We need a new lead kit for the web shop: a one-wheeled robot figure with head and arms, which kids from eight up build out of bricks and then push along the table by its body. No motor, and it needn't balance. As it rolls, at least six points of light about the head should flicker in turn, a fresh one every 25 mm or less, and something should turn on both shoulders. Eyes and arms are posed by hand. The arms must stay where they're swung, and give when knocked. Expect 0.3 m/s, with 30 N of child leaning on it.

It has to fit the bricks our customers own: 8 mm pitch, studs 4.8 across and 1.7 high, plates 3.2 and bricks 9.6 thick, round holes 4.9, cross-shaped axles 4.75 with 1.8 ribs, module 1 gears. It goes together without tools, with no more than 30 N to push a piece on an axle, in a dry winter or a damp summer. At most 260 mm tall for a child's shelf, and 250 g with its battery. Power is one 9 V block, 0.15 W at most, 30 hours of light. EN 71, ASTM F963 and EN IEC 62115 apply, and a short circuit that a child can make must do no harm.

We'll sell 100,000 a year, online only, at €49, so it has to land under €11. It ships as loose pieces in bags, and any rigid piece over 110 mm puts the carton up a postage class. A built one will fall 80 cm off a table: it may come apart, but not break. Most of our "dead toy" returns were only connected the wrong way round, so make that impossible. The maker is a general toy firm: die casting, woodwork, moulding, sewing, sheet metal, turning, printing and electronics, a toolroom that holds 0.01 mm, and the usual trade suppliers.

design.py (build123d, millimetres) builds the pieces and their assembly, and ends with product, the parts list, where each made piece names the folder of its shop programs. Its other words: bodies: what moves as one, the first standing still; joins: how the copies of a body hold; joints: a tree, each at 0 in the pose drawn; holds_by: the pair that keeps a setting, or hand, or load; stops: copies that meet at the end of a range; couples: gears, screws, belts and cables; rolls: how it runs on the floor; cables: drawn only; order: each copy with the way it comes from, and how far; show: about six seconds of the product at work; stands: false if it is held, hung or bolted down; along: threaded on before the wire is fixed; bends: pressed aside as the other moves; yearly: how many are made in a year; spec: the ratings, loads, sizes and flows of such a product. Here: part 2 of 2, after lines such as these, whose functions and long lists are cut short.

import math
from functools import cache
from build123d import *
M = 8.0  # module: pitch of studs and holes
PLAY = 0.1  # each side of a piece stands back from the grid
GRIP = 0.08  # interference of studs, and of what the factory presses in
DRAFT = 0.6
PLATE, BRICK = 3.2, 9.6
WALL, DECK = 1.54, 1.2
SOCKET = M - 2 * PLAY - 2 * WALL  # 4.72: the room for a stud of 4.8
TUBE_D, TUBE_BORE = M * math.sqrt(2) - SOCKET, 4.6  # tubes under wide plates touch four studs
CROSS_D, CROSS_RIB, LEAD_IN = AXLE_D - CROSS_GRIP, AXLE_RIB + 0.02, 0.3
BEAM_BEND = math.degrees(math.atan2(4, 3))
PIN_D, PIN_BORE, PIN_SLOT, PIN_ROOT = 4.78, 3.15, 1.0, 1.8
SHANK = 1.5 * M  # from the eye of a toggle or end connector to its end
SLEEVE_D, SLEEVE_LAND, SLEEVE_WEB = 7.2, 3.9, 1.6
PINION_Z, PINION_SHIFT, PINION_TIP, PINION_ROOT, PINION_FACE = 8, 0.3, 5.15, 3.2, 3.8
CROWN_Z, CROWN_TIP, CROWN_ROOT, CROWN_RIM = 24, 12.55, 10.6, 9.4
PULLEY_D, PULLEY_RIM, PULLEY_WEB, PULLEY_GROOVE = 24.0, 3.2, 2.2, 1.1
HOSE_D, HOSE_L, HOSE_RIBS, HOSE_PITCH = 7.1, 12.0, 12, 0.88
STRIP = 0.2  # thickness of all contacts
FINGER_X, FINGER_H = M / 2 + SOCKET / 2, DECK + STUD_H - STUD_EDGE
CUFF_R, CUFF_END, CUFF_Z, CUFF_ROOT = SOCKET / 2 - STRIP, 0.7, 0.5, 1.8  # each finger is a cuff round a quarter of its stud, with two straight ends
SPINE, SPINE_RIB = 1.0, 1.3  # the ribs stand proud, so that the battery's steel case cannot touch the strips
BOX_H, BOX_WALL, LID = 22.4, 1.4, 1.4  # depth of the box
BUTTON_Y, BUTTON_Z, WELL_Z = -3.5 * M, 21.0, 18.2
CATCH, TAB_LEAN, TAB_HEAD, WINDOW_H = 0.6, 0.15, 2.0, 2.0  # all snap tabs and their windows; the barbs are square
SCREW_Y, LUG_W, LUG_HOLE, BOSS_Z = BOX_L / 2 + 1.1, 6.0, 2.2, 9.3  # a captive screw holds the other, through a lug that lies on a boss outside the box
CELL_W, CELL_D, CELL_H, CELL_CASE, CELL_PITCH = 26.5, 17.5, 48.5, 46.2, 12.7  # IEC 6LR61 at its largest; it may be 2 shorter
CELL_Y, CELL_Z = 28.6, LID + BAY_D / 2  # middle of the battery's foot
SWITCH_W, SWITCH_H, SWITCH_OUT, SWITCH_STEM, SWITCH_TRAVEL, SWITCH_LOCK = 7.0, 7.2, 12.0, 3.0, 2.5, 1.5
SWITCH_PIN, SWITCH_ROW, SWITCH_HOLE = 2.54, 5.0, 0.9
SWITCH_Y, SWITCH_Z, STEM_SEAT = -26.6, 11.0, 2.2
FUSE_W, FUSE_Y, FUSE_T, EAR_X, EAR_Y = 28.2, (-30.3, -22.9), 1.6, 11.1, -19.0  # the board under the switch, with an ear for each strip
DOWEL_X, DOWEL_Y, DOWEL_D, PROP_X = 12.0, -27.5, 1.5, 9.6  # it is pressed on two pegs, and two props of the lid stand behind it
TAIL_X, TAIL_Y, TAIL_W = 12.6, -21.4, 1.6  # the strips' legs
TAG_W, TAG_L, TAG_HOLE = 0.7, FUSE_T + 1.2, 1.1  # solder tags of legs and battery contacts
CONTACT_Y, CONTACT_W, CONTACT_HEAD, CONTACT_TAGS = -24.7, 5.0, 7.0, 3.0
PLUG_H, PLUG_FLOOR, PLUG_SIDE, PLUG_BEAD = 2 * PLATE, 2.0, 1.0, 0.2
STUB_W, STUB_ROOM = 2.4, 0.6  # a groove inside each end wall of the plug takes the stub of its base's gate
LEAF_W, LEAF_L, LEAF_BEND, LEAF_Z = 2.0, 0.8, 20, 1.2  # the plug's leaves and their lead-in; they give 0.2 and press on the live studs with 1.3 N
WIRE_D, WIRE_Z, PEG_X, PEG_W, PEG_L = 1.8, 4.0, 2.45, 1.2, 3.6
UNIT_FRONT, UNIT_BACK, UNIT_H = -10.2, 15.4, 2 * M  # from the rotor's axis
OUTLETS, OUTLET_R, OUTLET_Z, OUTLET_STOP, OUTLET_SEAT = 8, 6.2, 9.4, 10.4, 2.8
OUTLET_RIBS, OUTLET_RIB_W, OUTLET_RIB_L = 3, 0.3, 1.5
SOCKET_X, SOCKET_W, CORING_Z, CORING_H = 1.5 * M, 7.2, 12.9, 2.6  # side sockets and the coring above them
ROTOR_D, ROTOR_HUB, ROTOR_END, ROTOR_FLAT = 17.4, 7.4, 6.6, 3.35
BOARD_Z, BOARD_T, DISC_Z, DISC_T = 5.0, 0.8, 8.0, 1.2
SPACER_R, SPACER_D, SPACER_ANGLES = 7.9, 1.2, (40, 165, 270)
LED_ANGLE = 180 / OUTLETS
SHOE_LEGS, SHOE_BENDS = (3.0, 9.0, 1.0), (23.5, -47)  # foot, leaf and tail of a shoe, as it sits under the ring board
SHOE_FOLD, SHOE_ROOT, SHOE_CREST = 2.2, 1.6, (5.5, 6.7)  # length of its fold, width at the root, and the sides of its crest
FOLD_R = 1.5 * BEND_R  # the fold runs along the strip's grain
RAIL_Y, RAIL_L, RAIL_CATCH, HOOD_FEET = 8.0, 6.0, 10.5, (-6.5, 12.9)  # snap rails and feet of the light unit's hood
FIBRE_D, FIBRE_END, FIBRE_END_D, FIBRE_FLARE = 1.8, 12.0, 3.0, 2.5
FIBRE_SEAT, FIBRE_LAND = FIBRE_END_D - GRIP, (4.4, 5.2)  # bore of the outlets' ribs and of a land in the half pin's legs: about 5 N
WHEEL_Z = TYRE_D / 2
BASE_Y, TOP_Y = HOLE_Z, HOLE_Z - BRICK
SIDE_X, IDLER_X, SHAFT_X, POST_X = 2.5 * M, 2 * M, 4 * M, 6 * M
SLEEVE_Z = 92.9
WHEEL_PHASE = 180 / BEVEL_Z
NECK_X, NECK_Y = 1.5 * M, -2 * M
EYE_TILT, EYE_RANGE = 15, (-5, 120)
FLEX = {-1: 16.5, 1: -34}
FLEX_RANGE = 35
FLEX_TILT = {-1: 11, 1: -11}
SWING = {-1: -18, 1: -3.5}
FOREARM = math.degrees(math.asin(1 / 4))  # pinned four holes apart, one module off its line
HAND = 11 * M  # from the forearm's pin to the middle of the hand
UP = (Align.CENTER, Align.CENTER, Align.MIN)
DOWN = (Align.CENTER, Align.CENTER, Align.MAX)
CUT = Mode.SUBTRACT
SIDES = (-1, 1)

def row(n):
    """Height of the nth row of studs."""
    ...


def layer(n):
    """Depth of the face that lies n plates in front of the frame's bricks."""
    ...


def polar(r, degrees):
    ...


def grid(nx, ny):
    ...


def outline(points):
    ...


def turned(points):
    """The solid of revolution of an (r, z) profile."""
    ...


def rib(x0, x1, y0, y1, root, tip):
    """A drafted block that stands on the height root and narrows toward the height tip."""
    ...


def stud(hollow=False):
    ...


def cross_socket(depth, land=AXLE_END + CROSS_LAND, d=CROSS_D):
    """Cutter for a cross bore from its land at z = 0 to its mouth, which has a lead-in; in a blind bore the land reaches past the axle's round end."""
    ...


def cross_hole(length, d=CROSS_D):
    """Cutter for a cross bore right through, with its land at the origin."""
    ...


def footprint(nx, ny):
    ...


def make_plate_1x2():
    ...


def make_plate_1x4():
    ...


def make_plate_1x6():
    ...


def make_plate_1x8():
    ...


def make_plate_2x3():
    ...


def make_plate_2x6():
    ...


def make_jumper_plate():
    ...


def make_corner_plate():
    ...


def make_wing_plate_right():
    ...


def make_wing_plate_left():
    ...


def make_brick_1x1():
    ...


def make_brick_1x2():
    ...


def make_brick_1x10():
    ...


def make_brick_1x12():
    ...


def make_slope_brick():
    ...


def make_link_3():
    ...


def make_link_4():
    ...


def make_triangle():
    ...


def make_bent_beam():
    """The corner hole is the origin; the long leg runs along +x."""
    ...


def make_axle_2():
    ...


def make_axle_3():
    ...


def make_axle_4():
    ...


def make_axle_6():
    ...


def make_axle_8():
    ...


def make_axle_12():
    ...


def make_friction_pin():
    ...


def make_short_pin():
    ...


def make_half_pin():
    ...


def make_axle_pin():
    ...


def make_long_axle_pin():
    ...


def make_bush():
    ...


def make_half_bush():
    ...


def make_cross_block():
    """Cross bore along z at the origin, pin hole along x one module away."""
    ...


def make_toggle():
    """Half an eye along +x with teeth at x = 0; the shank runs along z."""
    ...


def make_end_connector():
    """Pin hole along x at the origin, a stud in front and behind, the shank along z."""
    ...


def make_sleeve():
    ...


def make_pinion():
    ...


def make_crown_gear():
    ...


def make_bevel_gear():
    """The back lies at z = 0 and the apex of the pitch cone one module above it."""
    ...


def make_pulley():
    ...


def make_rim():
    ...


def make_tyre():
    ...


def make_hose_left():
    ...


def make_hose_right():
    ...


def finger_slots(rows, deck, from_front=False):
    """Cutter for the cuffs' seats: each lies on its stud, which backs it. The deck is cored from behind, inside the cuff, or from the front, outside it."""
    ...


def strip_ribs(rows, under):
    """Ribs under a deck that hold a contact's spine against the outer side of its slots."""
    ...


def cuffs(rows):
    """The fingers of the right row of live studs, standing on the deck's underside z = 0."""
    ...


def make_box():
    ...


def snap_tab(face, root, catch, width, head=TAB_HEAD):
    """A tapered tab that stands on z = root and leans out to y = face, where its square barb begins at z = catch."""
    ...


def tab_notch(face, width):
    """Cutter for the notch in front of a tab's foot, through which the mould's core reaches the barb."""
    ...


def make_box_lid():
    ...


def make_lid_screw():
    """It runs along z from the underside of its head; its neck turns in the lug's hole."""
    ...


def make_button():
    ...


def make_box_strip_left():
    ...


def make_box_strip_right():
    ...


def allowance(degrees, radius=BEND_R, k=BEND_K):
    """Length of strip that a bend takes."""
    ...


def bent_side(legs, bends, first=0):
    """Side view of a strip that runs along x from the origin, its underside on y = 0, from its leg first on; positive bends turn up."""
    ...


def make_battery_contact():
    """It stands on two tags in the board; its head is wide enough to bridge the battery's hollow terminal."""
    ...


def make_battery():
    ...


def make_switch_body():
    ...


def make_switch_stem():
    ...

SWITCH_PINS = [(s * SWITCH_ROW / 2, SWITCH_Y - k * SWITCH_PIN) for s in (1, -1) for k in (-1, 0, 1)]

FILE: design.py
CONTACT_PINS = [(s * (CELL_PITCH + k * CONTACT_TAGS) / 2, CONTACT_Y + STRIP / 2) for s in (1, -1) for k in SIDES]
TAIL_PINS = [(s * TAIL_X, TAIL_Y) for s in (1, -1)]
DOWELS = [(s * DOWEL_X, DOWEL_Y) for s in (1, -1)]


def fuse_outline():
    half = [(FUSE_W / 2, FUSE_Y[0]), (FUSE_W / 2, EAR_Y), (EAR_X, EAR_Y), (EAR_X, FUSE_Y[1])]
    with BuildSketch() as sketch:
        add(outline(half + [(-x, y) for x, y in half[::-1]]))
        fillet(sketch.vertices(), 0.5)
    return sketch.sketch


def make_fuse_board():
    with BuildPart() as part:
        with BuildSketch():
            add(fuse_outline())
            for places, d in ((SWITCH_PINS, SWITCH_HOLE), (CONTACT_PINS + TAIL_PINS, TAG_HOLE), (DOWELS, DOWEL_D)):
                with Locations(*places):
                    Circle(d / 2, mode=CUT)
        extrude(amount=FUSE_T)
    return part.part


# ---------------------------------------------------------------- plugs of the lead
PLUG_ROWS = (-M / 2, M / 2)
PLUG_ROOM = (M - PLAY - PLUG_SIDE, M - PLAY - WALL)  # half width and half length inside


def make_plug():
    (wide, long), under = PLUG_ROOM, PLUG_H - DECK
    with BuildPart() as part:
        extrude(footprint(2, 2), amount=PLUG_H, taper=DRAFT)
        with BuildSketch(Plane.XZ):  # the end walls grip the studs, so only the sides are drafted
            add(outline([(-wide - 0.03, 0), (wide + 0.03, 0), (wide, PLUG_FLOOR + 1), (-wide, PLUG_FLOOR + 1)]))
        extrude(amount=long, both=True, mode=CUT)
        add(rib(0.1 - wide, wide - 0.1, 0.3 - long, long - 0.3, PLUG_FLOOR + 1, under), mode=CUT)
        for s in SIDES:  # grooves in the end walls let the cuffs pass
            add(rib(s * (M / 2 - CUFF_END - PLAY), s * (M / 2 + 2 * CUFF_END), -s * (long - 1), -s * long, PLUG_FLOOR + 1, under), mode=CUT)
        add(rib(-STUB_W / 2, STUB_W / 2, -long - STUB_ROOM, long + STUB_ROOM, 0, PLUG_FLOOR + 1), mode=CUT)
        add(strip_ribs([0], under))
        with BuildSketch(Plane.XZ):
            for s in SIDES:  # beads that the base clips behind
                add(outline([(s * x, PLUG_FLOOR - z) for x, z in ((wide + PLAY, 0), (wide, 0), (wide - PLUG_BEAD, 0.1), (wide - PLUG_BEAD, 0.3), (wide + PLAY, 1.2))][::s]))
        extrude(amount=M / 4, both=True)
        with Locations((0, -M, WIRE_Z)):
            Box(2 * WIRE_D + 0.4, 2 * PLATE, WIRE_D + 0.2, mode=CUT)  # mouth of the twin wire
        with Locations(*[(x, y, PLUG_H) for x, y in grid(2, 2)]):
            add(stud())
        add(finger_slots(PLUG_ROWS, PLUG_H), mode=CUT)
    return part.part


def make_plug_base():
    with BuildPart() as part:
        with Locations((0, 0, PLUG_FLOOR)):
            Box(2 * (FINGER_X - STRIP - 0.05), 2 * PLUG_ROOM[1] + GRIP, 1, align=UP)
            Box(2 * PLUG_ROOM[0] + GRIP, M / 2, 1, align=UP)
        with BuildSketch():
            Circle(TUBE_D / 2)
            Circle(TUBE_BORE / 2, mode=CUT)
        extrude(amount=PLUG_FLOOR)
        with BuildSketch(Plane.XY.offset(PLUG_FLOOR + 1)):
            with GridLocations(2 * PEG_X, 1, 2, 1):
                SlotOverall(PEG_L, PEG_W, rotation=90)
        extrude(amount=WIRE_D + 0.3)  # each core makes a U round its peg, which takes the pull
    return part.part


LEAF_ROOT = PLUG_H - DECK - LEAF_Z  # from the deck down to the leaves' bend
LEAF_FLAT = LEAF_ROOT + allowance(LEAF_BEND) + LEAF_L


def leaves(tip):
    """(y, z) round the spine and the two leaves under it, from left to right."""
    start, end = PLUG_ROWS[0] - LEAF_W / 2, PLUG_ROWS[1] + CUFF_ROOT
    hanging = [(y + side * LEAF_W / 2, z) for y in PLUG_ROWS for side, z in ((-1, -SPINE), (-1, -tip), (1, -tip), (1, -SPINE))]
    return [(start, 0), *hanging[1:], (end, -SPINE), (end, 0)]


def make_plug_contact():
    """Two cuffs for the studs above and two leaves for the studs below; pushed outward, the leaves lever the cuffs against their studs."""
    with BuildPart() as part:
        with BuildSketch(Plane((FINGER_X - STRIP, 0, 0), (0, 0, -1), (0, -1, 0))):
            add(bent_side((LEAF_ROOT, LEAF_L), (LEAF_BEND,)))
        extrude(amount=M, both=True)
        with BuildSketch(Plane.YZ):
            add(outline(leaves(M)))
        extrude(amount=M, both=True, mode=Mode.INTERSECT)
        add(cuffs(PLUG_ROWS))
    return part.part


# ---------------------------------------------------------------- light unit: the rotor's axis is z
UNIT_WIDE, UNIT_INNER = 2 * M - PLAY, UNIT_FRONT + DECK
UNIT_ROWS = (M / 2, 1.5 * M)
UNIT_FACE = Plane((0, UNIT_FRONT, M), (1, 0, 0), (0, -1, 0))
RAIL_TAB = UNIT_WIDE - DECK - 2 * PLAY
CLAW_X, CLAW_W = FINGER_X + FOLD_R + SHOE_ROOT - GRIP / 4, 0.9
OUTLET_PLACES = [polar(OUTLET_R, LED_ANGLE + k * 360 / OUTLETS) for k in range(OUTLETS)]


def claw_window(s):
    """Cutter for the room under a claw, which the mould's core reaches through the floor."""
    return rib(s * (CLAW_X - CLAW_W - PLAY), s * CLAW_X, UNIT_INNER, UNIT_INNER + SHOE_FOLD + PLAY, 0, PLAY + DECK + STRIP - GRIP / 2)


def make_light_base():
    wide, floor = UNIT_WIDE - DECK - PLAY, PLAY + DECK
    with BuildPart() as part:
        with Locations((0, UNIT_FRONT, PLAY)):
            Box(2 * wide, UNIT_BACK - UNIT_FRONT - DECK - PLAY, DECK, align=(Align.CENTER, Align.MIN, Align.MIN))
        add(rib(-UNIT_WIDE, UNIT_WIDE, UNIT_FRONT - 1, UNIT_INNER, PLAY, UNIT_H - PLAY))
        split(bisect_by=UNIT_FACE, keep=Keep.BOTTOM)
        with Locations(*[Location((0, RAIL_Y, 0), -90 * s) for s in SIDES]):
            add(tab_notch(RAIL_TAB, RAIL_L), mode=CUT)
            add(snap_tab(RAIL_TAB, floor, RAIL_CATCH, RAIL_L))
        Cylinder(ROTOR_END / 2 + PLAY, M, mode=CUT)
        collar = ROTOR_HUB / 2 + 2 * PLAY  # keeps the ring board on its hub
        add(turned([(collar, floor), (collar + DECK, floor), (collar + DECK - PLAY, BOARD_Z - 2 * PLAY), (collar + PLAY, BOARD_Z - 2 * PLAY)]))
        with Locations(UNIT_FACE):
            with Locations(*grid(4, 2)):
                add(stud(), rotation=(0, 0, 60))
            add(finger_slots(PLUG_ROWS, 0, from_front=True), mode=CUT)
        for s in SIDES:  # a claw holds each shoe's foot down and its cuffs against their studs
            add(rib(s * (CLAW_X - CLAW_W), s * (CLAW_X + DECK), UNIT_INNER - 0.4, UNIT_INNER + SHOE_FOLD, floor, floor + DECK))
            add(claw_window(s), mode=CUT)
    return part.part


def outlet():
    """Cutter for a fibre's seat: a clear bore with a depth stop, and three ramped ribs."""
    bore, seat, top, crest = PIN_BORE / 2, FIBRE_SEAT / 2, UNIT_H - PLAY, OUTLET_STOP + OUTLET_RIB_L
    with BuildPart() as grip:
        with BuildSketch(Plane.XZ):
            add(outline([(seat, OUTLET_STOP), (bore + PLAY, OUTLET_STOP), (bore + PLAY, crest + 1), (seat, crest)]))
        extrude(amount=OUTLET_RIB_W / 2, both=True)
    with BuildPart() as cutter:
        add(turned([(0, OUTLET_Z), (1, OUTLET_Z), (1.1, OUTLET_STOP), (bore, OUTLET_STOP), (bore, OUTLET_STOP + OUTLET_SEAT), (bore + PLAY, top), (0, top)]))
        with PolarLocations(0, OUTLET_RIBS, 60):
            add(grip.part, mode=CUT)
    return cutter.part


def make_light_hood():
    top, wide = UNIT_H - PLAY, UNIT_WIDE
    with BuildPart() as part:
        add(rib(-wide, wide, UNIT_FRONT, UNIT_BACK, PLAY, top))
        add(rib(DECK - wide, wide - DECK, UNIT_FRONT - 1, UNIT_BACK - DECK, PLAY, top - DECK), mode=CUT)
        with Locations((0, UNIT_INNER, 0)):
            Box(5 * M, M, 3 * M, align=(Align.CENTER, Align.MAX, Align.MIN), mode=CUT)
        with Locations((0, 0, OUTLET_Z)):
            Cone(ROTOR_D / 2, ROTOR_D / 2 + 0.1, top - DECK - OUTLET_Z, align=UP)
            Cone(ROTOR_END / 2 + PLAY, ROTOR_END / 2 + 2 * PLAY, top - OUTLET_Z, align=UP, mode=CUT)
        with PolarLocations(OUTLET_R, OUTLETS, LED_ANGLE):
            add(outlet(), mode=CUT)
        for s in SIDES:
            add(rib(s * (SOCKET_X - DECK), s * (wide - 0.6), -SOCKET_W / 2, SOCKET_W / 2, top - DECK, M - SOCKET_W / 2))
            with BuildSketch(Plane.YZ.offset(s * (SOCKET_X + 1))):
                with Locations((0, CORING_Z)):
                    Rectangle(SOCKET, CORING_H)
            extrude(amount=s * M, mode=CUT)
            with Locations(Location((s * SOCKET_X, 0, M), (0, 90 * s, 0))):
                add(cross_socket(wide - SOCKET_X), mode=CUT)
            with Locations((s * wide, RAIL_Y, RAIL_CATCH - 1.5 * PLAY)):
                Box(4 * DECK, RAIL_L + 0.4, WINDOW_H, align=UP, mode=CUT)
            for y in HOOD_FEET:  # they stand on the base, so that the hood cannot be pushed down on the rotor
                add(rib(s * (wide - 3), s * (wide - 0.6), y - 0.7, y + 0.7, top - DECK, PLAY + DECK))
    return part.part


def keyed(d, flat):
    with BuildSketch() as sketch:
        Circle(d / 2)
        with Locations(Rotation(0, 0, 225) * Pos(flat, 0)):
            Rectangle(d, d, align=(Align.MIN, Align.CENTER), mode=CUT)
    return sketch.sketch


def make_rotor():
    with BuildPart() as part:
        with Locations((0, 0, M)):
            Cylinder(ROTOR_END / 2, UNIT_H - 2 * PLAY)
        with BuildSketch(Plane.XY.offset(2 * PLAY + DECK)):
            add(keyed(ROTOR_HUB, ROTOR_FLAT))
        extrude(amount=DISC_Z - 2 * PLAY - DECK)
        with Locations((0, 0, DISC_Z)):
            Cylinder(ROTOR_D / 2, DISC_T, align=UP)
            with Locations(polar(OUTLET_R, LED_ANGLE)):
                Cylinder(1.4, M, mode=CUT)  # window of the LED
            with Locations(*[polar(SPACER_R, a) for a in SPACER_ANGLES]):
                Cylinder(SPACER_D / 2, DISC_Z - BOARD_Z - BOARD_T, align=DOWN)
        with Locations((0, 0, M)):
            add(cross_hole(UNIT_H - 2 * PLAY), mode=CUT)
    return part.part


def make_ring_board():
    with BuildPart() as part:
        with BuildSketch():
            Circle(ROTOR_D / 2)
            add(keyed(ROTOR_HUB - GRIP, ROTOR_FLAT), mode=CUT)
        extrude(amount=BOARD_T)
    return part.part


SHOE_X, SHOE_Z = FINGER_X + FOLD_R, PLAY + DECK + STRIP + FOLD_R  # where the fold ends in the foot and in the upright
SHOE_TOP = UNIT_ROWS[1] + CUFF_ROOT
SHOE_UPRIGHT = [(UNIT_INNER + SHOE_FOLD, SHOE_Z), (UNIT_INNER + SHOE_FOLD, SHOE_Z + 0.6), (UNIT_INNER + SPINE, SHOE_Z + 2), (UNIT_INNER + SPINE, SHOE_TOP), (UNIT_INNER, SHOE_TOP), (UNIT_INNER, SHOE_Z)]


def shoe_leaf(crest, end):
    """(y, x) round a shoe's foot and leaf, which slants in toward the pads."""
    root, outer = UNIT_INNER + SHOE_LEGS[0], SHOE_X + SHOE_ROOT
    return [(UNIT_INNER, SHOE_X), (UNIT_INNER, outer), (root, outer), (crest, SHOE_CREST[1]), (end, SHOE_CREST[1]), (end, SHOE_CREST[0]), (crest, SHOE_CREST[0]), (root, SHOE_X), (UNIT_INNER + SHOE_FOLD, SHOE_X)]


def shoe(s):
    """An upright with two cuffs for the live studs, folded out into a foot whose leaf rises to the ring board."""
    crest = UNIT_INNER + SHOE_LEGS[0] + (SHOE_LEGS[1] + allowance(SHOE_BENDS[0])) * math.cos(math.radians(SHOE_BENDS[0]))
    with BuildPart() as part:
        with BuildSketch(Plane.YZ):
            with Locations((UNIT_INNER, PLAY + DECK)):
                add(bent_side(SHOE_LEGS, SHOE_BENDS))
        extrude(amount=2 * M)
        extrude(outline([(x, y) for y, x in shoe_leaf(crest, M)]), amount=M, both=True, mode=Mode.INTERSECT)
        with BuildSketch(Plane.XZ.offset(-UNIT_INNER)):
            with Locations((SHOE_X, SHOE_Z)):
                Circle(FOLD_R + STRIP)
                Circle(FOLD_R, mode=CUT)
                Rectangle(1, 1, align=(Align.MAX, Align.MAX), mode=Mode.INTERSECT)
        extrude(amount=-SHOE_FOLD)
        with BuildSketch(Plane.YZ.offset(FINGER_X - STRIP)):
            add(outline(SHOE_UPRIGHT))
        extrude(amount=STRIP, dir=(1, 0, 0))
        if s < 0:
            mirror(about=Plane.YZ, mode=Mode.REPLACE)
        with Locations(UNIT_FACE.offset(-DECK).location * Rot(0, 0, 90 - 90 * s)):
            add(cuffs(PLUG_ROWS))
    return part.part


def make_shoe_left():
    return shoe(-1)


def make_shoe_right():
    return shoe(1)


def make_fibre_end():
    with BuildPart() as part:
        r = FIBRE_END_D / 2
        add(turned([(0, 0), (r - LEAD_IN, 0), (r, LEAD_IN), (r, FIBRE_END - FIBRE_FLARE), (FIBRE_D / 2, FIBRE_END), (0, FIBRE_END)]))
    return part.part


# ---------------------------------------------------------------- where the pieces stand; s is -1 on the left and 1 on the right
X, Y, Z = Vector(1, 0, 0), Vector(0, 1, 0), Vector(0, 0, 1)


def seat(x, z, y, turn=0):
    """A studded piece with its base at depth y and its studs forward."""
    return Location((x, y, z), (90, 0, turn))


def frame(origin, z_dir, x_dir):
    return Plane(Vector(origin), x_dir, z_dir).location


def block(origin, along, toward):
    """A cross block on an axle that runs along, its pin hole lying toward."""
    return frame(origin, along, toward.cross(along))


def upright(x, z, turn=0, flip=False):
    return Location((x, 0, z), (180 * flip, 0, turn))


def point(place, *at):
    return (place * Pos(*at)).position


def way(place, *direction):
    return point(place, *direction) - place.position


HUB = frame((0, 0, WHEEL_Z), X, Z) * Rot(0, 0, WHEEL_PHASE)
GEAR_Z, SHOULDER_Z = row(14), row(15.75)
BOX = seat(0, row(8.5), layer(1) + BOX_H)
SWITCH = BOX * Location((0, SWITCH_Y, SWITCH_Z), 90)
UNIT = Pos(0, 0, row(18.5))
PLUGS = (seat(0, row(10.5), layer(1)), seat(0, row(19.5), layer(2)))
OUTLET_ENDS = [UNIT * Pos(x, y, OUTLET_STOP) for x, y in OUTLET_PLACES]

FACE, OUT = Vector(0, -1, -1).normalized(), Vector(0, -1, 1).normalized()  # down the face, and out of it
EAR = Vector(0, NECK_Y, row(19.5))
CREST, CHEEK = EAR + Z * 2 * M, EAR - Y * 2 * M
BROW, NOSE = CREST + (OUT - FACE) * M, CHEEK + OUT * M + FACE * 2 * M
JAW_DISC = NOSE - OUT * (SHANK + PULLEY_RIM / 2) - FACE * M * math.sin(math.pi / 3)
JAW = NOSE - OUT * (SHANK + PULLEY_RIM + M / 2)
GAZE, EYE_UP = Vector(0, *polar(-1, EYE_TILT)), Vector(0, *polar(1, 90 + EYE_TILT))


def half_pins(s):
    """At the neck, temple, brow, eye and jaw."""
    inward, off = -X * s, X * s * NECK_X
    return [frame((s * 2 * M, NECK_Y, row(17.5)), inward, Y), frame(EAR + X * s * 3 * M + Z * M, inward, Y), frame(BROW + off + OUT * M / 2, -OUT, X),
            frame(CHEEK + off + EYE_UP * M - GAZE * M / 2, GAZE, X), frame(JAW + off - FACE * M / 2, FACE, X)]


def fibre_ends(s):
    """At the neck, brow, eye and jaw."""
    return [pin * Location((0, 0, M - 0.5), (180, 0, 0)) for k, pin in enumerate(half_pins(s)) if k != 1]


def hose_middle(s):
    return Location((s * (POST_X + M / 2 + HOSE_L / 2), M, GEAR_Z), (FLEX_TILT[s], 0, 0))


def shoulder(s):
    """On the inner face of the bent beam, at its pin; the long leg hangs along -z."""
    return hose_middle(s) * Rot(0, 0, FLEX[s]) * Rot(SWING[s] - FLEX_TILT[s], 0, 0) * Pos(s * HOSE_L / 2, 0, 0)


def beam_hole(s, n):
    """The nth hole of the long leg, counted from the corner."""
    drop, back = polar(2 * M, BEAM_BEND)
    return shoulder(s) * Pos(0, back, -drop - n * M)


def forearm(s, down=0.0, forward=0.0, across=0.0):
    return beam_hole(s, 1) * Rot(-FOREARM, 0, 0) * Pos(across - s * M / 2, -forward, -down)


ELBOW = 4 * M * math.cos(math.radians(FOREARM))
ORIGIN = (0, 0, 0)

if __name__ == "__main__":
    plate_1x2, plate_1x4, axle_8, bush, cross_block = make_plate_1x2(), make_plate_1x4(), make_axle_8(), make_bush(), make_cross_block()
    axle_2, axle_4, axle_6, bevel, pulley, half_bush = make_axle_2(), make_axle_4(), make_axle_6(), make_bevel_gear(), make_pulley(), make_half_bush()
    link_3, triangle, toggle, pinion, fibre_end = make_link_3(), make_triangle(), make_toggle(), make_pinion(), make_fibre_end()
    friction_pin, short_pin, axle_pin, half_pin = make_friction_pin(), make_short_pin(), make_axle_pin(), make_half_pin()
    assembly = Compound(children=[
        # torso
        *[seat(s * SIDE_X, row(5.5), BASE_Y, 90) * piece for piece in [make_brick_1x12()] for s in SIDES],  # Brick 1x12
        *[seat(0, row(n), BASE_Y) * piece for piece in [make_brick_1x10()] for n in (13, 15)],  # Brick 1x10
        *[seat(s * SHAFT_X, row(2), BASE_Y) * piece for piece in [make_brick_1x2()] for s in SIDES],  # Brick 1x2
        *[seat(s * 3 * M, row(2), BASE_Y + PLATE) * plate_1x2 for s in SIDES],  # Black plate 1x2
        seat(-SHAFT_X, row(8.5), BASE_Y + PLATE) * make_wing_plate_left(),  # Wing plate left-1
        seat(SHAFT_X, row(8.5), BASE_Y + PLATE) * make_wing_plate_right(),  # Wing plate right-1
        *[seat(s * SIDE_X, row(6.5), TOP_Y, 90) * piece for piece in [make_plate_1x8()] for s in SIDES],  # Green plate 1x8
        *[seat(s * 3.5 * M, row(12), TOP_Y, 45 * (s - 1)) * piece for piece in [make_corner_plate()] for s in SIDES],  # Corner plate
        seat(0, row(6), layer(1)) * make_plate_1x6(),  # Green plate 1x6-1
        seat(0, row(12.5), layer(1)) * make_plate_2x6(),  # Green plate 2x6-1
        *[seat(0, row(13), layer(n)) * plate_1x4 for n in (0, 2)],  # Green plate 1x4
        seat(0, row(14), layer(3), 90) * make_plate_2x3(),  # Green plate 2x3-1
        # battery box and lead
        BOX * make_box(),  # Battery box-1
        BOX * make_box_lid(),  # Box lid-1
        BOX * Pos(0, SCREW_Y, 0) * make_lid_screw(),  # Lid screw-1
        BOX * Pos(0, BUTTON_Y, BUTTON_Z) * make_button(),  # Button-1
        SWITCH * make_switch_body(),  # Switch body-1
        SWITCH * make_switch_stem(),  # Switch stem-1
        BOX * Pos(0, 0, SWITCH_Z - FUSE_T) * make_fuse_board(),  # Fuse board-1
        BOX * frame((0, CELL_Y, CELL_Z), -Y, X) * make_battery(),  # Battery-1
        *[BOX * frame((s * CELL_PITCH / 2, CONTACT_Y, SWITCH_Z - TAG_L), Y, Z) * make_battery_contact() for s in SIDES],  # Battery contact
        BOX * Location((0, 0, BOX_H - DECK), 180) * make_box_strip_left(),  # Box strip left-1
        BOX * Pos(0, 0, BOX_H - DECK) * make_box_strip_right(),  # Box strip right-1
        *[plug * make_plug() for plug in PLUGS],  # Plug
        *[plug * make_plug_base() for plug in PLUGS],  # Plug base
        *[plug * Location((0, 0, PLUG_H - DECK), 90 - 90 * s) * make_plug_contact() for plug in PLUGS for s in SIDES],  # Plug contact
        # wheel
        HUB * axle_8,  # Axle 8-1
        HUB * make_rim(),  # Rim-1
        HUB * make_tyre(),  # Tyre-1
        *[HUB * Rot(90 + 90 * s, 0, 0) * Pos(0, 0, -1.5 * M) * bush for s in SIDES],  # Bush
        *[HUB * Rot(90 - 90 * s, 0, 0) * Pos(0, 0, 3 * M) * bevel for s in SIDES],  # Bevel gear
        # upright shafts and gear train
        *[upright(s * SHAFT_X, SLEEVE_Z + end * (4 * M - PLAY + SLEEVE_WEB / 2)) * axle_8 for end in SIDES for s in SIDES],  # Axle 8
        *[upright(s * SHAFT_X, WHEEL_Z + M, flip=True) * bevel for s in SIDES],  # Bevel gear
        *[upright(s * SHAFT_X, row(2.75)) * half_bush for s in SIDES],  # Half bush
        *[upright(s * SHAFT_X, SLEEVE_Z) * piece for piece in [make_sleeve()] for s in SIDES],  # Sleeve
        *[upright(x, GEAR_Z) * pinion for x in (-SHAFT_X, SHAFT_X, 0)],  # Pinion
        *[upright(s * SHAFT_X, SHOULDER_Z + M / 2 + 2 * PLAY) * pulley for s in SIDES],  # Yellow pulley
        upright(IDLER_X, GEAR_Z, 180 / CROWN_Z) * make_crown_gear(),  # Crown gear-1
        upright(IDLER_X, row(14.5), 180 / CROWN_Z) * axle_4,  # Axle 4-1
        upright(IDLER_X, SHOULDER_Z + M / 2, 180 / CROWN_Z) * half_bush,  # Half bush-3
        upright(0, row(16.5)) * axle_8,  # Axle 8-6
        # shoulders
        *[seat(s * SHAFT_X, row(15), TOP_Y) * plate_1x2 for s in SIDES],  # Black plate 1x2
        *[seat(s * SHAFT_X, row(15), layer(1)) * piece for piece in [make_jumper_plate()] for s in SIDES],  # Jumper plate
        *[seat(s * SHAFT_X, row(15), layer(2)) * piece for piece in [make_brick_1x1()] for s in SIDES],  # Brick 1x1
        *[frame((s * SHAFT_X, NECK_Y, row(15.5)), -Z, X) * short_pin for s in SIDES],  # Short pin
        *[upright(s * SHAFT_X, SHOULDER_Z, 180) * triangle for s in SIDES],  # Triangle
        *[upright(s * 3 * M, row(12.5)) * axle_pin for s in SIDES],  # Axle pin
        *[upright(s * 4.5 * M, row(12.25)) * piece for piece in [make_link_4()] for s in SIDES],  # Link 4
        *[upright(s * POST_X, GEAR_Z) * axle_4 for s in SIDES],  # Axle 4
        *[upright(s * POST_X, GEAR_Z + end * M, flip=end > 0) * bush for end in SIDES for s in SIDES],  # Bush
        *[upright(s * POST_X, GEAR_Z) * cross_block for s in SIDES],  # Cross block
        *[frame((s * (POST_X + M / 2), M, GEAR_Z), -X * s, Y) * short_pin for s in SIDES],  # Short pin
        hose_middle(-1) * Rot(0, 180, 0) * make_hose_left(),  # Hose left-1
        hose_middle(1) * make_hose_right(),  # Hose right-1
        # neck and light unit
        *[seat(0, row(15), layer(n)) * plate_1x4 for n in (0, 1)],  # Black plate 1x4
        seat(0, row(15), layer(2)) * plate_1x2,  # Black plate 1x2-5
        *[seat(s * NECK_X, row(17.5), layer(2), 90) * piece for piece in [make_slope_brick()] for s in SIDES],  # Slope brick
        UNIT * make_light_base(),  # Light base-1
        UNIT * make_light_hood(),  # Light hood-1
        UNIT * make_rotor(),  # Rotor-1
        UNIT * Pos(0, 0, BOARD_Z) * make_ring_board(),  # Ring board-1
        UNIT * make_shoe_left(),  # Shoe left-1
        UNIT * make_shoe_right(),  # Shoe right-1
        # head
        *[frame(EAR + X * s * 2.25 * M, X, Y) * triangle for s in SIDES],  # Triangle
        *[frame(EAR + X * s * 2.75 * M + Z * M, X, Z) * link_3 for s in SIDES],  # Link 3
        *[frame(EAR + X * s * 2 * M, -X * s, Y) * axle_pin for s in SIDES],  # Axle pin
        *[frame((s * 2.5 * M, 0, EAR.Z), X * -s, Y) * axle_2 for s in SIDES],  # Axle 2
        frame(CREST, X, Y) * axle_6,  # Axle 6-1
        *[frame(CHEEK + X * s * M, -X * s, EYE_UP) * piece for piece in [make_long_axle_pin()] for s in SIDES],  # Long axle pin
        *[frame(CREST + X * s * NECK_X, -X * s, Y) * bush for s in SIDES],  # Bush
        *[frame(BROW + X * s * M / 2 + FACE * 18.6, FACE, X) * axle_6 for s in SIDES],  # Axle 6
        *[block(at + X * s * M / 2 + OUT * M, FACE, -OUT) * cross_block for at in (CREST, CHEEK) for s in SIDES],  # Cross block
        *[block(BROW + X * s * M / 2, FACE, X * s) * cross_block for s in SIDES],  # Cross block
        *[block(CHEEK + X * s * NECK_X, X, EYE_UP) * cross_block for s in SIDES],  # Cross block
        *[block(JAW + X * s * M / 2, OUT, X * s) * cross_block for s in SIDES],  # Cross block
        *[frame(NOSE + X * s * M / 2, shank, X * s * half) * toggle for shank, half in ((-FACE, -1), (-OUT, 1)) for s in SIDES],  # Toggle

        frame(NOSE, X, Y) * friction_pin,  # Friction pin-1
        *[frame(NOSE + X * s * M / 2 - OUT * 2 * M, OUT, X) * piece for piece in [make_axle_3()] for s in SIDES],  # Axle 3
        frame(JAW_DISC, OUT, X) * pulley,  # Grey pulley-1
        *[pin * half_pin for pins in zip(*map(half_pins, SIDES)) for pin in pins],  # Half pin
        *[end * fibre_end for end in OUTLET_ENDS],  # Fibre end
        *[end * fibre_end for ends in zip(*map(fibre_ends, SIDES)) for end in ends],  # Fibre end
        # back of the legs
        *[seat(s * SIDE_X, row(3.5), BASE_Y + PLATE, 90) * plate_1x2 for s in SIDES],  # Black plate 1x2
        # front of the outriggers
        *[seat(s * 3 * M, row(2), TOP_Y) * plate_1x2 for s in SIDES],  # Black plate 1x2
        # arms
        *[shoulder(s) * frame(ORIGIN, X * s, Y) * short_pin for s in SIDES],  # Short pin
        *[beam_hole(s, 0) * frame(X * s * M / 2, -X, -Z) * piece for piece in [make_bent_beam()] for s in SIDES],  # Bent beam
        *[beam_hole(s, 1) * frame(ORIGIN, X, Y) * friction_pin for s in SIDES],  # Friction pin
        *[beam_hole(s, 5) * frame(ORIGIN, -X * s, Y) * axle_pin for s in SIDES],  # Axle pin
        *[forearm(s) * frame(ORIGIN, -Z, X) * piece for piece in [make_end_connector()] for s in SIDES],  # End connector
        *[forearm(s, 6.5 * M) * piece for piece in [make_axle_12()] for s in SIDES],  # Axle 12
        *[forearm(s, ELBOW) * cross_block for s in SIDES],  # Cross block
        *[forearm(s, HAND + end * M) * Rot(0, 0, 180) * cross_block for end in SIDES for s in SIDES],  # Cross block
        *[forearm(s, HAND) * bush for s in SIDES],  # Bush
        *[forearm(s, HAND + end * M, M) * frame(ORIGIN, X, Y) * axle_2 for end in SIDES for s in SIDES],  # Axle 2
        *[forearm(s, HAND, M, s * side * 0.75 * M) * frame(ORIGIN, X, Z) * link_3 for side in SIDES for s in SIDES],  # Link 3
    ])

BLACK, GREEN, GREY, YELLOW = "#111214 plastic", "#0a8a35 plastic", "#9ba1a2 plastic", "#e8c010 plastic"


def made(folder, finish, material="ABS", **more):
    return {"folder": folder, "material": material, "finish": finish, **more}


PIECES = {
    "Black plate 1x2": made("plate_1x2", BLACK),
    "Black plate 1x4": made("plate_1x4", BLACK),
    "Green plate 1x4": made("plate_1x4", GREEN),
    "Green plate 1x6": made("plate_1x6", GREEN),
    "Green plate 1x8": made("plate_1x8", GREEN),
    "Green plate 2x3": made("plate_2x3", GREEN),
    "Green plate 2x6": made("plate_2x6", GREEN),
    "Corner plate": made("corner_plate", GREEN),
    "Jumper plate": made("jumper_plate", BLACK),
    "Wing plate left": made("wing_plate_left", BLACK),
    "Wing plate right": made("wing_plate_right", BLACK),
    "Brick 1x1": made("brick_1x1", BLACK),
    "Brick 1x2": made("brick_1x2", BLACK),
    "Brick 1x10": made("brick_1x10", BLACK),
    "Brick 1x12": made("brick_1x12", BLACK),
    "Slope brick": made("slope_brick", BLACK),
    "Link 3": made("link_3", BLACK),
    "Link 4": made("link_4", BLACK),
    "Triangle": made("triangle", BLACK),
    "Bent beam": made("bent_beam", BLACK),
    **{f"Axle {n}": made(f"axle_{n}", BLACK, "acetal (POM)") for n in (2, 3, 4, 6, 8, 12)},
    "Friction pin": made("friction_pin", BLACK, "acetal (POM)"),
    "Short pin": made("short_pin", BLACK, "acetal (POM)"),
    "Half pin": made("half_pin", GREY, "acetal (POM)"),
    "Axle pin": made("axle_pin", GREY, "acetal (POM)"),
    "Long axle pin": made("long_axle_pin", BLACK, "acetal (POM)"),
    "Bush": made("bush", GREY),
    "Half bush": made("half_bush", GREY),
    "Cross block": made("cross_block", GREY),
    "Toggle": made("toggle", GREY),
    "End connector": made("end_connector", GREY),
    "Sleeve": made("sleeve", GREY),
    "Pinion": made("pinion", GREY, "PBT"),
    "Crown gear": made("crown_gear", GREY, "acetal (POM)"),
    "Bevel gear": made("bevel_gear", GREY, "acetal (POM)"),
    "Yellow pulley": made("pulley", YELLOW),
    "Grey pulley": made("pulley", GREY),
    "Rim": made("rim", YELLOW),
    "Tyre": made("tyre", "black rubber", "TPE"),
    "Battery box": made("box", BLACK),
    "Box lid": made("box_lid", BLACK),
    "Button": made("button", GREY),
    "Fuse board": made("fuse_board", "green plastic", "FR4"),
    **{f"Box strip {side}": made(f"box_strip_{side}", "nickel", "phosphor bronze") for side in ("left", "right")},
    "Battery contact": made("battery_contact", "nickel", "phosphor bronze", flexible=True),
    "Plug": made("plug", BLACK),
    "Plug base": made("plug_base", BLACK),
    "Plug contact": made("plug_contact", "nickel", "phosphor bronze", flexible=True),
    "Light base": made("light_base", GREY),
    "Light hood": made("light_hood", GREY),
    "Rotor": made("rotor", GREY, "acetal (POM)"),
    "Ring board": made("ring_board", "green plastic", "FR4"),
    **{f"Shoe {side}": made(f"shoe_{side}", "gold", "phosphor bronze", flexible=True) for side in ("left", "right")},
    "Battery": {"bought": "9 V battery 6LR61 alkaline, 0.55 Ah", "material": "steel case with cells", "finish": "printed grey", "grams": 46},
    "Lid screw": {"bought": "captive thread-forming screw 2.5 x 8 for plastics, waisted under its head, cross recess", "material": "steel", "finish": "nickel", "grams": 0.33},
    "Switch body": {"bought": "PCB latching push switch 7 x 7, self-locking, 30 V 0.1 A", "material": "pa66", "finish": "black plastic", "grams": 0.62},
    "Switch stem": {"bought": "PCB latching push switch 7 x 7, self-locking, 30 V 0.1 A", "material": "pom", "finish": "white plastic", "grams": 0.08},
    **{f"Hose {side}": {"bought": "corrugated PP hose NW 4.5, 7.1 outside, wall 0.2, cut to 11.8", "material": "PP", "finish": BLACK, "grams": 0.1, "flexible": True} for side in ("left", "right")},
    "Fibre end": {"bought": "formed end of a soft 1.8 mm TPU light guide, least bend radius 6", "material": "TPU", "finish": "clear", "grams": 0.1},  # two ends and their cable are one fibre
}


def copies(name, *numbers):
    return [f"{name}-{n}" for n in numbers]


def sided(name, s):
    """The copy of a left and right pair; name is that of the left one."""
    piece, _, n = name.rpartition("-")
    return f"{piece}-{int(n) + (s > 0)}"


def pair(name):
    return [sided(name, s) for s in SIDES]


def join(how, first, *others):
    return [[first, other, how] for other in others]


def both(how, first, *others):
    """The same joins on the left and on the right."""
    return [[sided(first, s), sided(other, s), how] for s in SIDES for other in others]


def put(names, source=None, travel=20):
    step = {"put": [names] if isinstance(names, str) else names}
    return step if source is None else {**step, "from": tuple(source), "travel": travel}


def sideways(name, travel=20):
    """A left and a right copy, each from its own side."""
    return [put(sided(name, s), X * s, travel) for s in SIDES]


def each(name, source, travel=20):
    return [put(copy, source, travel) for copy in pair(name)]


def group(name, *steps):
    return {"group": name, "steps": list(steps)}


def cable(d, finish, points, first, last, start="frame"):
    """A smooth run from the body start through points on the frame, leaving and arriving in the given directions."""
    points = [Vector(p) for p in points]
    ways = [first, *((b - p).normalized() + (p - a).normalized() for a, p, b in zip(points, points[1:], points[2:])), last]
    return {"d": d, "finish": finish, "through": [["frame" if k else start, tuple(p), tuple(Vector(w).normalized())] for k, (p, w) in enumerate(zip(points, ways))]}


SIDE_NAME = {-1: "left", 1: "right"}
SHOES, STRIPS = ["Shoe left-1", "Shoe right-1"], ["Box strip left-1", "Box strip right-1"]
ARM_PIECES = ("Bent beam-1", "Friction pin-2", "Axle pin-5", "End connector-1", "Axle 12-1", "Cross block-13", "Cross block-15", "Cross block-17", "Bush-9", "Axle 2-3", "Axle 2-5", "Link 3-3", "Link 3-5")
SHAFT_PIECES = ("Axle 8-2", "Axle 8-4", "Bevel gear-3", "Half bush-1", "Sleeve-1", "Pinion-1", "Yellow pulley-1")
BODIES = {
    "frame": ["Brick 1x12-1"],
    "wheel": ["Axle 8-1", "Rim-1", "Tyre-1", *pair("Bush-1"), *pair("Bevel gear-1")],
    **{f"{SIDE_NAME[s]} shaft": [sided(name, s) for name in SHAFT_PIECES] for s in SIDES},
    "crown": ["Crown gear-1", "Axle 4-1", "Half bush-3"],
    "rotor": ["Axle 8-6", "Pinion-3", "Rotor-1", "Ring board-1"],
    "button": ["Button-1", "Switch stem-1"],
    **{f"{SIDE_NAME[s]} eye": [sided(name, s) for name in ("Long axle pin-1", "Cross block-9", "Half pin-7", "Fibre end-13")] for s in SIDES},
    **{f"{SIDE_NAME[s]} shoulder": [sided("Short pin-5", s)] for s in SIDES},
    **{f"{SIDE_NAME[s]} arm": [sided(name, s) for name in ARM_PIECES] for s in SIDES},
}

JOINS = [
    # studs
    *both("press", "Brick 1x12-1", "Green plate 1x8-1", "Corner plate-1", "Black plate 1x2-1", "Black plate 1x2-6", "Black plate 1x2-8"),
    *join("press", "Wing plate left-1", "Brick 1x12-1"), *join("press", "Wing plate right-1", "Brick 1x12-2"),
    *both("press", "Brick 1x2-1", "Black plate 1x2-1", "Black plate 1x2-8"),
    *join("press", "Green plate 1x6-1", *pair("Green plate 1x8-1"), "Battery box-1"),
    *join("press", "Green plate 2x6-1", *pair("Corner plate-1"), *pair("Green plate 1x4-1"), "Battery box-1"),
    *join("press", "Brick 1x10-1", *pair("Corner plate-1"), "Green plate 1x4-1"),
    *join("press", "Green plate 2x3-1", "Green plate 1x4-2", "Black plate 1x2-5"),
    *join("press", "Black plate 1x4-2", "Black plate 1x2-5", "Black plate 1x4-1", *pair("Slope brick-1")),
    *join("press", "Brick 1x10-2", "Black plate 1x4-1", *pair("Black plate 1x2-3")),
    *both("press", "Jumper plate-1", "Black plate 1x2-3", "Brick 1x1-1"),
    *join("press", "Light base-1", *pair("Slope brick-1"), "Plug base-2", *SHOES),
    # 9 V parts
    *join("press", "Battery box-1", "Plug base-1", "Fuse board-1", *STRIPS),
    *join("snap", "Battery box-1", "Box lid-1"), *join("press", "Battery box-1", "Lid screw-1"),  # the screw forms its own thread in the boss
    *join("press", "Switch stem-1", "Button-1"), *join("solder", "Fuse board-1", "Switch body-1", *pair("Battery contact-1"), *STRIPS),
    *join("press", "Plug-1", "Plug base-1", *pair("Plug contact-1")), *join("press", "Plug-2", "Plug base-2", *pair("Plug contact-3")),  # the bases also clip behind beads
    *join("snap", "Light base-1", "Light hood-1"), *join("press", "Rotor-1", "Ring board-1"),
    *join("press", "Light hood-1", *copies("Fibre end", *range(1, OUTLETS + 1)), *pair("Axle 2-1")),
    # drive train
    *join("press", "Axle 8-1", "Rim-1", *pair("Bush-1"), *pair("Bevel gear-1")),
    *join("snap", "Rim-1", "Tyre-1"),  # the beads go over the lips into their seats, and it is their stretch that carries the torque
    *both("press", "Axle 8-2", "Bevel gear-3", "Half bush-1", "Sleeve-1"), *both("press", "Axle 8-4", "Sleeve-1", "Pinion-1", "Yellow pulley-1"),
    *join("press", "Axle 4-1", "Crown gear-1", "Half bush-3"), *join("press", "Axle 8-6", "Pinion-3", "Rotor-1"),
    # shoulders
    *both("snap", "Short pin-1", "Brick 1x1-1"), *both("press", "Short pin-1", "Triangle-1"), *join("snap", "Brick 1x10-1", *pair("Axle pin-1")),
    *both("press", "Link 4-1", "Axle pin-1", "Axle 4-2"), *both("press", "Axle 4-2", "Bush-3", "Bush-5", "Cross block-1"),
    *both("press", "Short pin-3", "Cross block-1"),
    *join("press", "Hose left-1", "Short pin-3", "Short pin-5"), *join("press", "Hose right-1", "Short pin-4", "Short pin-6"),  # three ribs of the hose grip each pin with about 30 mN m, so it is the beam that turns
    # head
    *both("snap", "Slope brick-1", "Axle pin-3", "Half pin-1"), *both("press", "Axle pin-3", "Link 3-1"), *both("snap", "Half pin-3", "Triangle-3"),
    *join("press", "Axle 6-1", *pair("Link 3-1"), *pair("Bush-7")), *both("press", "Long axle pin-1", "Cross block-9"),
    *both("press", "Axle 6-2", "Cross block-3", "Cross block-5", "Cross block-7", "Toggle-1"),
    *join("press", "Friction pin-1", *copies("Toggle", 1, 2, 3, 4)), *both("press", "Axle 3-1", "Toggle-3", "Cross block-11"),
    *both("snap", "Half pin-5", "Cross block-7"), *both("snap", "Half pin-7", "Cross block-9"), *both("snap", "Half pin-9", "Cross block-11"),
    *[link for end, pin in ((9, 1), (11, 5), (13, 7), (15, 9)) for link in both("press", f"Fibre end-{end}", f"Half pin-{pin}")],
    # arms
    *both("press", "Bent beam-1", "Friction pin-2", "Axle pin-5"), *both("press", "End connector-1", "Friction pin-2"), *both("snap", "Axle pin-5", "Cross block-13"),
    *both("press", "Axle 12-1", "End connector-1", "Cross block-13", "Cross block-15", "Cross block-17", "Bush-9"),
    *both("press", "Axle 2-3", "Link 3-3", "Link 3-5"), *both("press", "Axle 2-5", "Link 3-3", "Link 3-5"),
]


def arm_steps(s):
    name, inward, down = SIDE_NAME[s], way(shoulder(s), -s, 0, 0), way(forearm(s), 0, 0, -1)
    one = lambda copy, source=None, travel=20: put(sided(copy, s), source, travel)
    lower = group(f"{name} forearm", one("Axle 12-1"), one("End connector-1", -down), one("Cross block-13", down, 80), one("Cross block-15", down, 30), one("Bush-9", down), one("Cross block-17", down),
                  one("Axle 2-3", inward), one("Axle 2-5", inward), one("Link 3-3", inward), one("Link 3-5", -inward))
    whole = group(f"{name} arm", one("Bent beam-1"), one("Short pin-5", inward), one("Friction pin-2", inward), one("Axle pin-5", inward), put(f"@{name} forearm", inward))
    return [lower, whole, put(sided("Short pin-3", s), X * s), put(f"Hose {name}-1", X * s), put(f"@{name} arm", -inward)]


ORDER = [
    # the units that the factory closes; the board is soldered and tested outside the box, and only the strips' two tags are soldered in it, from the open back
    group("switch board", put("Fuse board-1"), put(["Switch body-1", "Switch stem-1"], -Y), put(pair("Battery contact-1"), -Y)),
    group("box", put("Battery box-1"), put(STRIPS, Y, 30), put("@switch board", Y, 30), put("Button-1", -Y), put("Battery-1", Y, 30), put("Box lid-1", Y), put("Lid screw-1", Y)),  # the battery is slipped in terminals first
    *[group(f"plug {n}", put(f"Plug-{n}"), put(pair(f"Plug contact-{2 * n - 1}"), Y), put(f"Plug base-{n}", Y)) for n in (1, 2)],
    group("rotor", put("Rotor-1"), put("Ring board-1", -Z)),
    group("light unit", put("Light base-1"), {"put": SHOES, "path": [(0, 3, 0), (0, 0, 20)]}, put("@rotor", Z), put("Light hood-1", Z)),  # the contact ring gets a film of contact grease first
    # the shoulder posts, the wheel and the lower shafts are threaded on their axles aside
    group("yoke", put("Brick 1x10-1"), put(pair("Axle pin-1"), -Z), put(pair("Link 4-1"), -Z), *[put(pair(name), Z, 40) for name in ("Axle 4-2", "Bush-3", "Cross block-1", "Bush-5")]),
    group("legs", put("Rim-1"), put("Tyre-1", X, 35), put("Axle 8-1", X, 50), *sideways("Bush-1", 30), *sideways("Brick 1x12-1"), *sideways("Bevel gear-1"),
          put(pair("Green plate 1x8-1"), -Y), put("Green plate 1x6-1", -Y)),
    *[group(f"{SIDE_NAME[s]} outrigger", put(sided("Axle 8-2", s)), put(sided("Half bush-1", s), -Z), put(sided("Brick 1x2-1", s), -Z), put(sided("Bevel gear-3", s), -Z), put(sided("Sleeve-1", s), Z)) for s in SIDES],
    # torso
    put("Green plate 2x6-1"), put(pair("Corner plate-1"), Y), put("Green plate 1x4-1", Y), put("@yoke", Y), put("@legs", Y, 40), put("@box", Y, 30),
    *[step for s in SIDES for step in (put(f"@{SIDE_NAME[s]} outrigger", X * s), put(sided("Black plate 1x2-8", s), -Y), put(sided("Black plate 1x2-1", s), Y))],
    put(["Wing plate left-1", "Wing plate right-1"], Y), put(pair("Black plate 1x2-6"), Y),
    put("Green plate 1x4-2", -Y), put("Green plate 2x3-1", -Y), put("Black plate 1x2-5", Y), put("Black plate 1x4-2", Y), put("Black plate 1x4-1", Y), put("Brick 1x10-2", Y),
    put(pair("Black plate 1x2-3"), -Y), put(pair("Jumper plate-1"), -Y), put(pair("Brick 1x1-1"), -Y), put(pair("Short pin-1"), Z), put(pair("Triangle-1"), Z),
    # gear train and light unit: each gear is held in its gap while its axle goes in
    put("Crown gear-1", Y, 30), put("Axle 4-1", Z, 40), put("Half bush-3", Z),
    *[step for s in SIDES for step in ({"put": [sided("Pinion-1", s)], "path": [(3 * s, 0, 0), (0, 20, 0)]}, put(sided("Axle 8-4", s), Z, 70), put(sided("Yellow pulley-1", s), Z))],
    put(pair("Slope brick-1"), -Y), put("@light unit", Y, 30), {"put": ["Pinion-3"], "path": [(-8, 0, 0), (0, 20, 0)]}, put("Axle 8-6", Z, 70),
    put("@plug 1", -Y), put("@plug 2", -Y, 30), *sideways("Half pin-1"), *sideways("Fibre end-9"),
    # head: the face is one piece with its eyes, its axle and six fibres before it goes between the triangles
    *[group(f"{SIDE_NAME[s]} eye", put(sided("Long axle pin-1", s)), put(sided("Cross block-9", s), X * s), put(sided("Half pin-7", s), -GAZE), put(sided("Fibre end-13", s), -GAZE)) for s in SIDES],
    group("face", put("Friction pin-1"), *sideways("Toggle-1"), *sideways("Toggle-3"), put(pair("Axle 3-1"), -OUT, 30), put("Grey pulley-1", -OUT), *each("Cross block-11", -OUT),
          put(pair("Half pin-9"), -FACE), put(pair("Fibre end-15"), -FACE), put(pair("Axle 6-2"), -FACE), *each("Cross block-5", -FACE, 50), *each("Cross block-3", -FACE, 30),
          *each("Cross block-7", -FACE), put(pair("Half pin-5"), OUT), put(pair("Fibre end-11"), OUT),
          put("Axle 6-1", X, 60), *sideways("Bush-7"), *[put(f"@{SIDE_NAME[s]} eye", X * s) for s in SIDES]),
    *sideways("Axle pin-3"), put("@face", -Y, 40), *sideways("Triangle-3"), *sideways("Link 3-1"), *sideways("Half pin-3"), *sideways("Axle 2-1"),
    # the free ends of the eight fibres are looped round into the light unit
    put(copies("Fibre end", *range(1, OUTLETS + 1)), Z),
    # arms
    *arm_steps(-1), *arm_steps(1),
]


# One rail: the 9 V battery (15 mA) bears on two springs of the fuse board, with a resettable fuse of 0.1 A and both poles of the push switch; the legs of the box's two strips are soldered in it.
# The strips' cuffs meet the leaves of the lower plug, the twin lead runs to the upper plug, and that meets the two shoes,
# whose greased gold crests run on the level contact ring of the ring board: bridge rectifier, transistor current source, LED. There is no motor, brake or sensor.
def lead_core(s):
    r, mouth = (PEG_W + WIRE_D) / 2, WIRE_D / 2
    turn = (PEG_L - PEG_W) / 2
    inside = ((FINGER_X - STRIP, -2.6), (PEG_X + r + 0.2, -1.6), (PEG_X + r, turn), (PEG_X, turn + r), (PEG_X - r, turn), (mouth, -1.6), (mouth, -6.2), (mouth, -M - 1))
    ends = [[point(plug, s * x, y, WIRE_Z) for x, y in inside] for plug in PLUGS]
    slack = [(-3, -11.5, 87), (-6, -12.5, 79), (-4.5, -18, 73), (-1.5, -23.5, 79), (0.5, -23, 90), (1, -21, 110), (-1, -19.6, 130), (-1, -19.6, 146), (0, -16.5, 158)]
    return cable(WIRE_D, "#1c1c1c rubber", [*ends[0], *(Vector(p) + X * s * WIRE_D / 2 for p in slack), *ends[1][::-1]], (-s, 0, 0), (s, 0, 0))


FIBRE_LOOPS = (  # from the neck, brow, eye and jaw on the right side, with the outlet that each goes to and the body that it starts on; no bend is under R8
    ([(28.6, -15.9, 162.7), (35, -15.5, 168.1), (38.9, -14.8, 176), (39, -13.6, 185.4), (33.8, -12.6, 194), (23.5, -10.8, 199.8), (13.4, -7.2, 201.3), (7.6, -4, 197.7)], 7, "frame"),
    ([(10.4, -27.2, 216.8), (7.2, -28, 224.8), (3.6, -22.2, 230.8), (1.4, -13, 230.8), (1.1, -5.7, 225), (1.3, -3, 216.7), (1.8, -3.3, 208.2), (2.2, -4.8, 199.7)], 6, "frame"),
    ([(11.7, -15.7, 187.8), (11.4, -11.1, 190.9), (10.9, -8.7, 196.2), (7.6, -8.8, 209.3), (4.7, -4.7, 214.6), (2.2, 1.9, 215.5), (1.1, 7.7, 211.7), (1.1, 9.9, 204.9)], 1, "{side} eye"),
    ([(13.7, -25.9, 167.6), (23.5, -22.6, 174), (26.6, -20.5, 177.4), (29.3, -16.5, 184.1), (29.1, -12.1, 191.3), (23.9, -5.1, 199.1), (16.5, -0.2, 201.7), (8.5, 1.8, 198.1)], 0, "frame"),
)


def fibre(s, end, loop, outlet, body):
    x, y, z = point(OUTLET_ENDS[outlet], 0, 0, FIBRE_END)
    return cable(FIBRE_D, "clear", [point(end, 0, 0, FIBRE_END), *((s * x, y, z) for x, y, z in loop), (s * x, y, z)], way(end, 0, 0, 1), -Z, body.format(side=SIDE_NAME[s]))


CABLES = [
    *[lead_core(s) for s in SIDES],
    *[fibre(s, end, *loop) for s in SIDES for end, loop in zip(fibre_ends(s), FIBRE_LOOPS)],
]


def shoulder_joints(s):
    """The hose lets the arm give forward and back; with the hose straight, the arm swings all round on the friction pin at its end."""
    name, middle = SIDE_NAME[s], hose_middle(s)
    return [{"name": f"{name} flex", "type": "hinge", "on": "frame", "moves": f"{name} shoulder", "at": tuple(middle.position), "axis": tuple(way(middle, 0, 0, 1)),
             "range": [-FLEX_RANGE - FLEX[s], FLEX_RANGE - FLEX[s]], "flexes": f"Hose {name}-1"},  # it bends in any plane until its ribs close up
            {"name": f"{name} swing", "type": "hinge", "on": f"{name} shoulder", "moves": f"{name} arm", "at": tuple(shoulder(s).position), "axis": tuple(way(shoulder(s), 1, 0, 0)),
             "after": {f"{name} flex": -FLEX[s]}, "holds_by": [sided("Short pin-5", s), sided("Bent beam-1", s)]}]  # the pin's ribs hold 11 mN m, and the level arm asks 5


def shaft_joint(name, x):
    return {"name": name, "type": "hinge", "on": "frame", "moves": name, "at": (x, 0, GEAR_Z), "axis": (0, 0, 1)}


product = {
    "name": "One-wheeled brick-built humanoid with a fibre-optic head",
    "yearly": 100000,
    "pieces": PIECES,
    "bodies": BODIES,
    "joins": JOINS,
    "joints": [
        {"name": "wheel", "type": "hinge", "on": "frame", "moves": "wheel", "at": (0, 0, WHEEL_Z), "axis": (1, 0, 0)},
        shaft_joint("left shaft", -SHAFT_X), shaft_joint("right shaft", SHAFT_X), shaft_joint("crown", IDLER_X), shaft_joint("rotor", 0),
        {"name": "button", "type": "slide", "on": "frame", "moves": "button", "at": tuple(point(BOX, 0, SWITCH_Y, BUTTON_Z)), "axis": (0, 1, 0), "range": [0, SWITCH_TRAVEL]},
        *[{"name": f"{SIDE_NAME[s]} eye", "type": "hinge", "on": "frame", "moves": f"{SIDE_NAME[s]} eye", "at": tuple(CHEEK + X * s * M), "axis": (1, 0, 0), "range": EYE_RANGE,
           "holds_by": [sided("Long axle pin-1", s), sided("Cross block-5", s)]} for s in SIDES],
        *shoulder_joints(-1), *shoulder_joints(1),
    ],
    "stops": [
        *[{"joint": "button", "at": end, "between": ["Switch stem-1", "Switch body-1"]} for end in (0, SWITCH_TRAVEL)],
        *[{"joint": f"{SIDE_NAME[s]} eye", "at": EYE_RANGE[0], "between": [sided("Half pin-7", s), sided("Slope brick-1", s)]} for s in SIDES],
        *[{"joint": f"{SIDE_NAME[s]} eye", "at": EYE_RANGE[1], "between": [sided("Cross block-9", s), "Grey pulley-1"]} for s in SIDES],
    ],
    "couples": [
        *[{"follows": f"{SIDE_NAME[s]} shaft", "drive": "wheel", "ratio": s, "between": [sided("Bevel gear-3", s), sided("Bevel gear-1", s)]} for s in SIDES],
        {"follows": "crown", "drive": "right shaft", "ratio": -PINION_Z / CROWN_Z, "between": ["Crown gear-1", "Pinion-2"]},
        {"follows": "rotor", "drive": "crown", "ratio": -CROWN_Z / PINION_Z, "between": ["Pinion-3", "Crown gear-1"]},
    ],
    "bends": [[shoe, "Ring board-1"] for shoe in SHOES],
    "rolls": {"along": (0, -1, 0), "wheels": [["wheel", "Tyre-1"]]},
    "cables": CABLES,
    "order": ORDER,
    "show": [
        {"move": {"button": SWITCH_TRAVEL}, "seconds": 0.4},
        {"light": True, "move": {"button": SWITCH_LOCK}, "seconds": 0.3},
        {"move": {"roll": 160, "left swing": -60, "right swing": 25, "right flex": 34, "left flex": -16}, "seconds": 2},
        {"move": {"roll": 320, "left swing": 35, "right swing": -100, "left eye": 20, "right eye": 20}, "seconds": 2},
        {"move": {"roll": 470, "left swing": 0, "right swing": 0, "right flex": 0, "left flex": 0, "left eye": 0, "right eye": 0}, "seconds": 1.8},
    ],
    "stands": False,  # one wheel and no drive: the child holds it by the torso
    "spec": {"grams": 205, "volts": 9, "watts": 0.15},
}
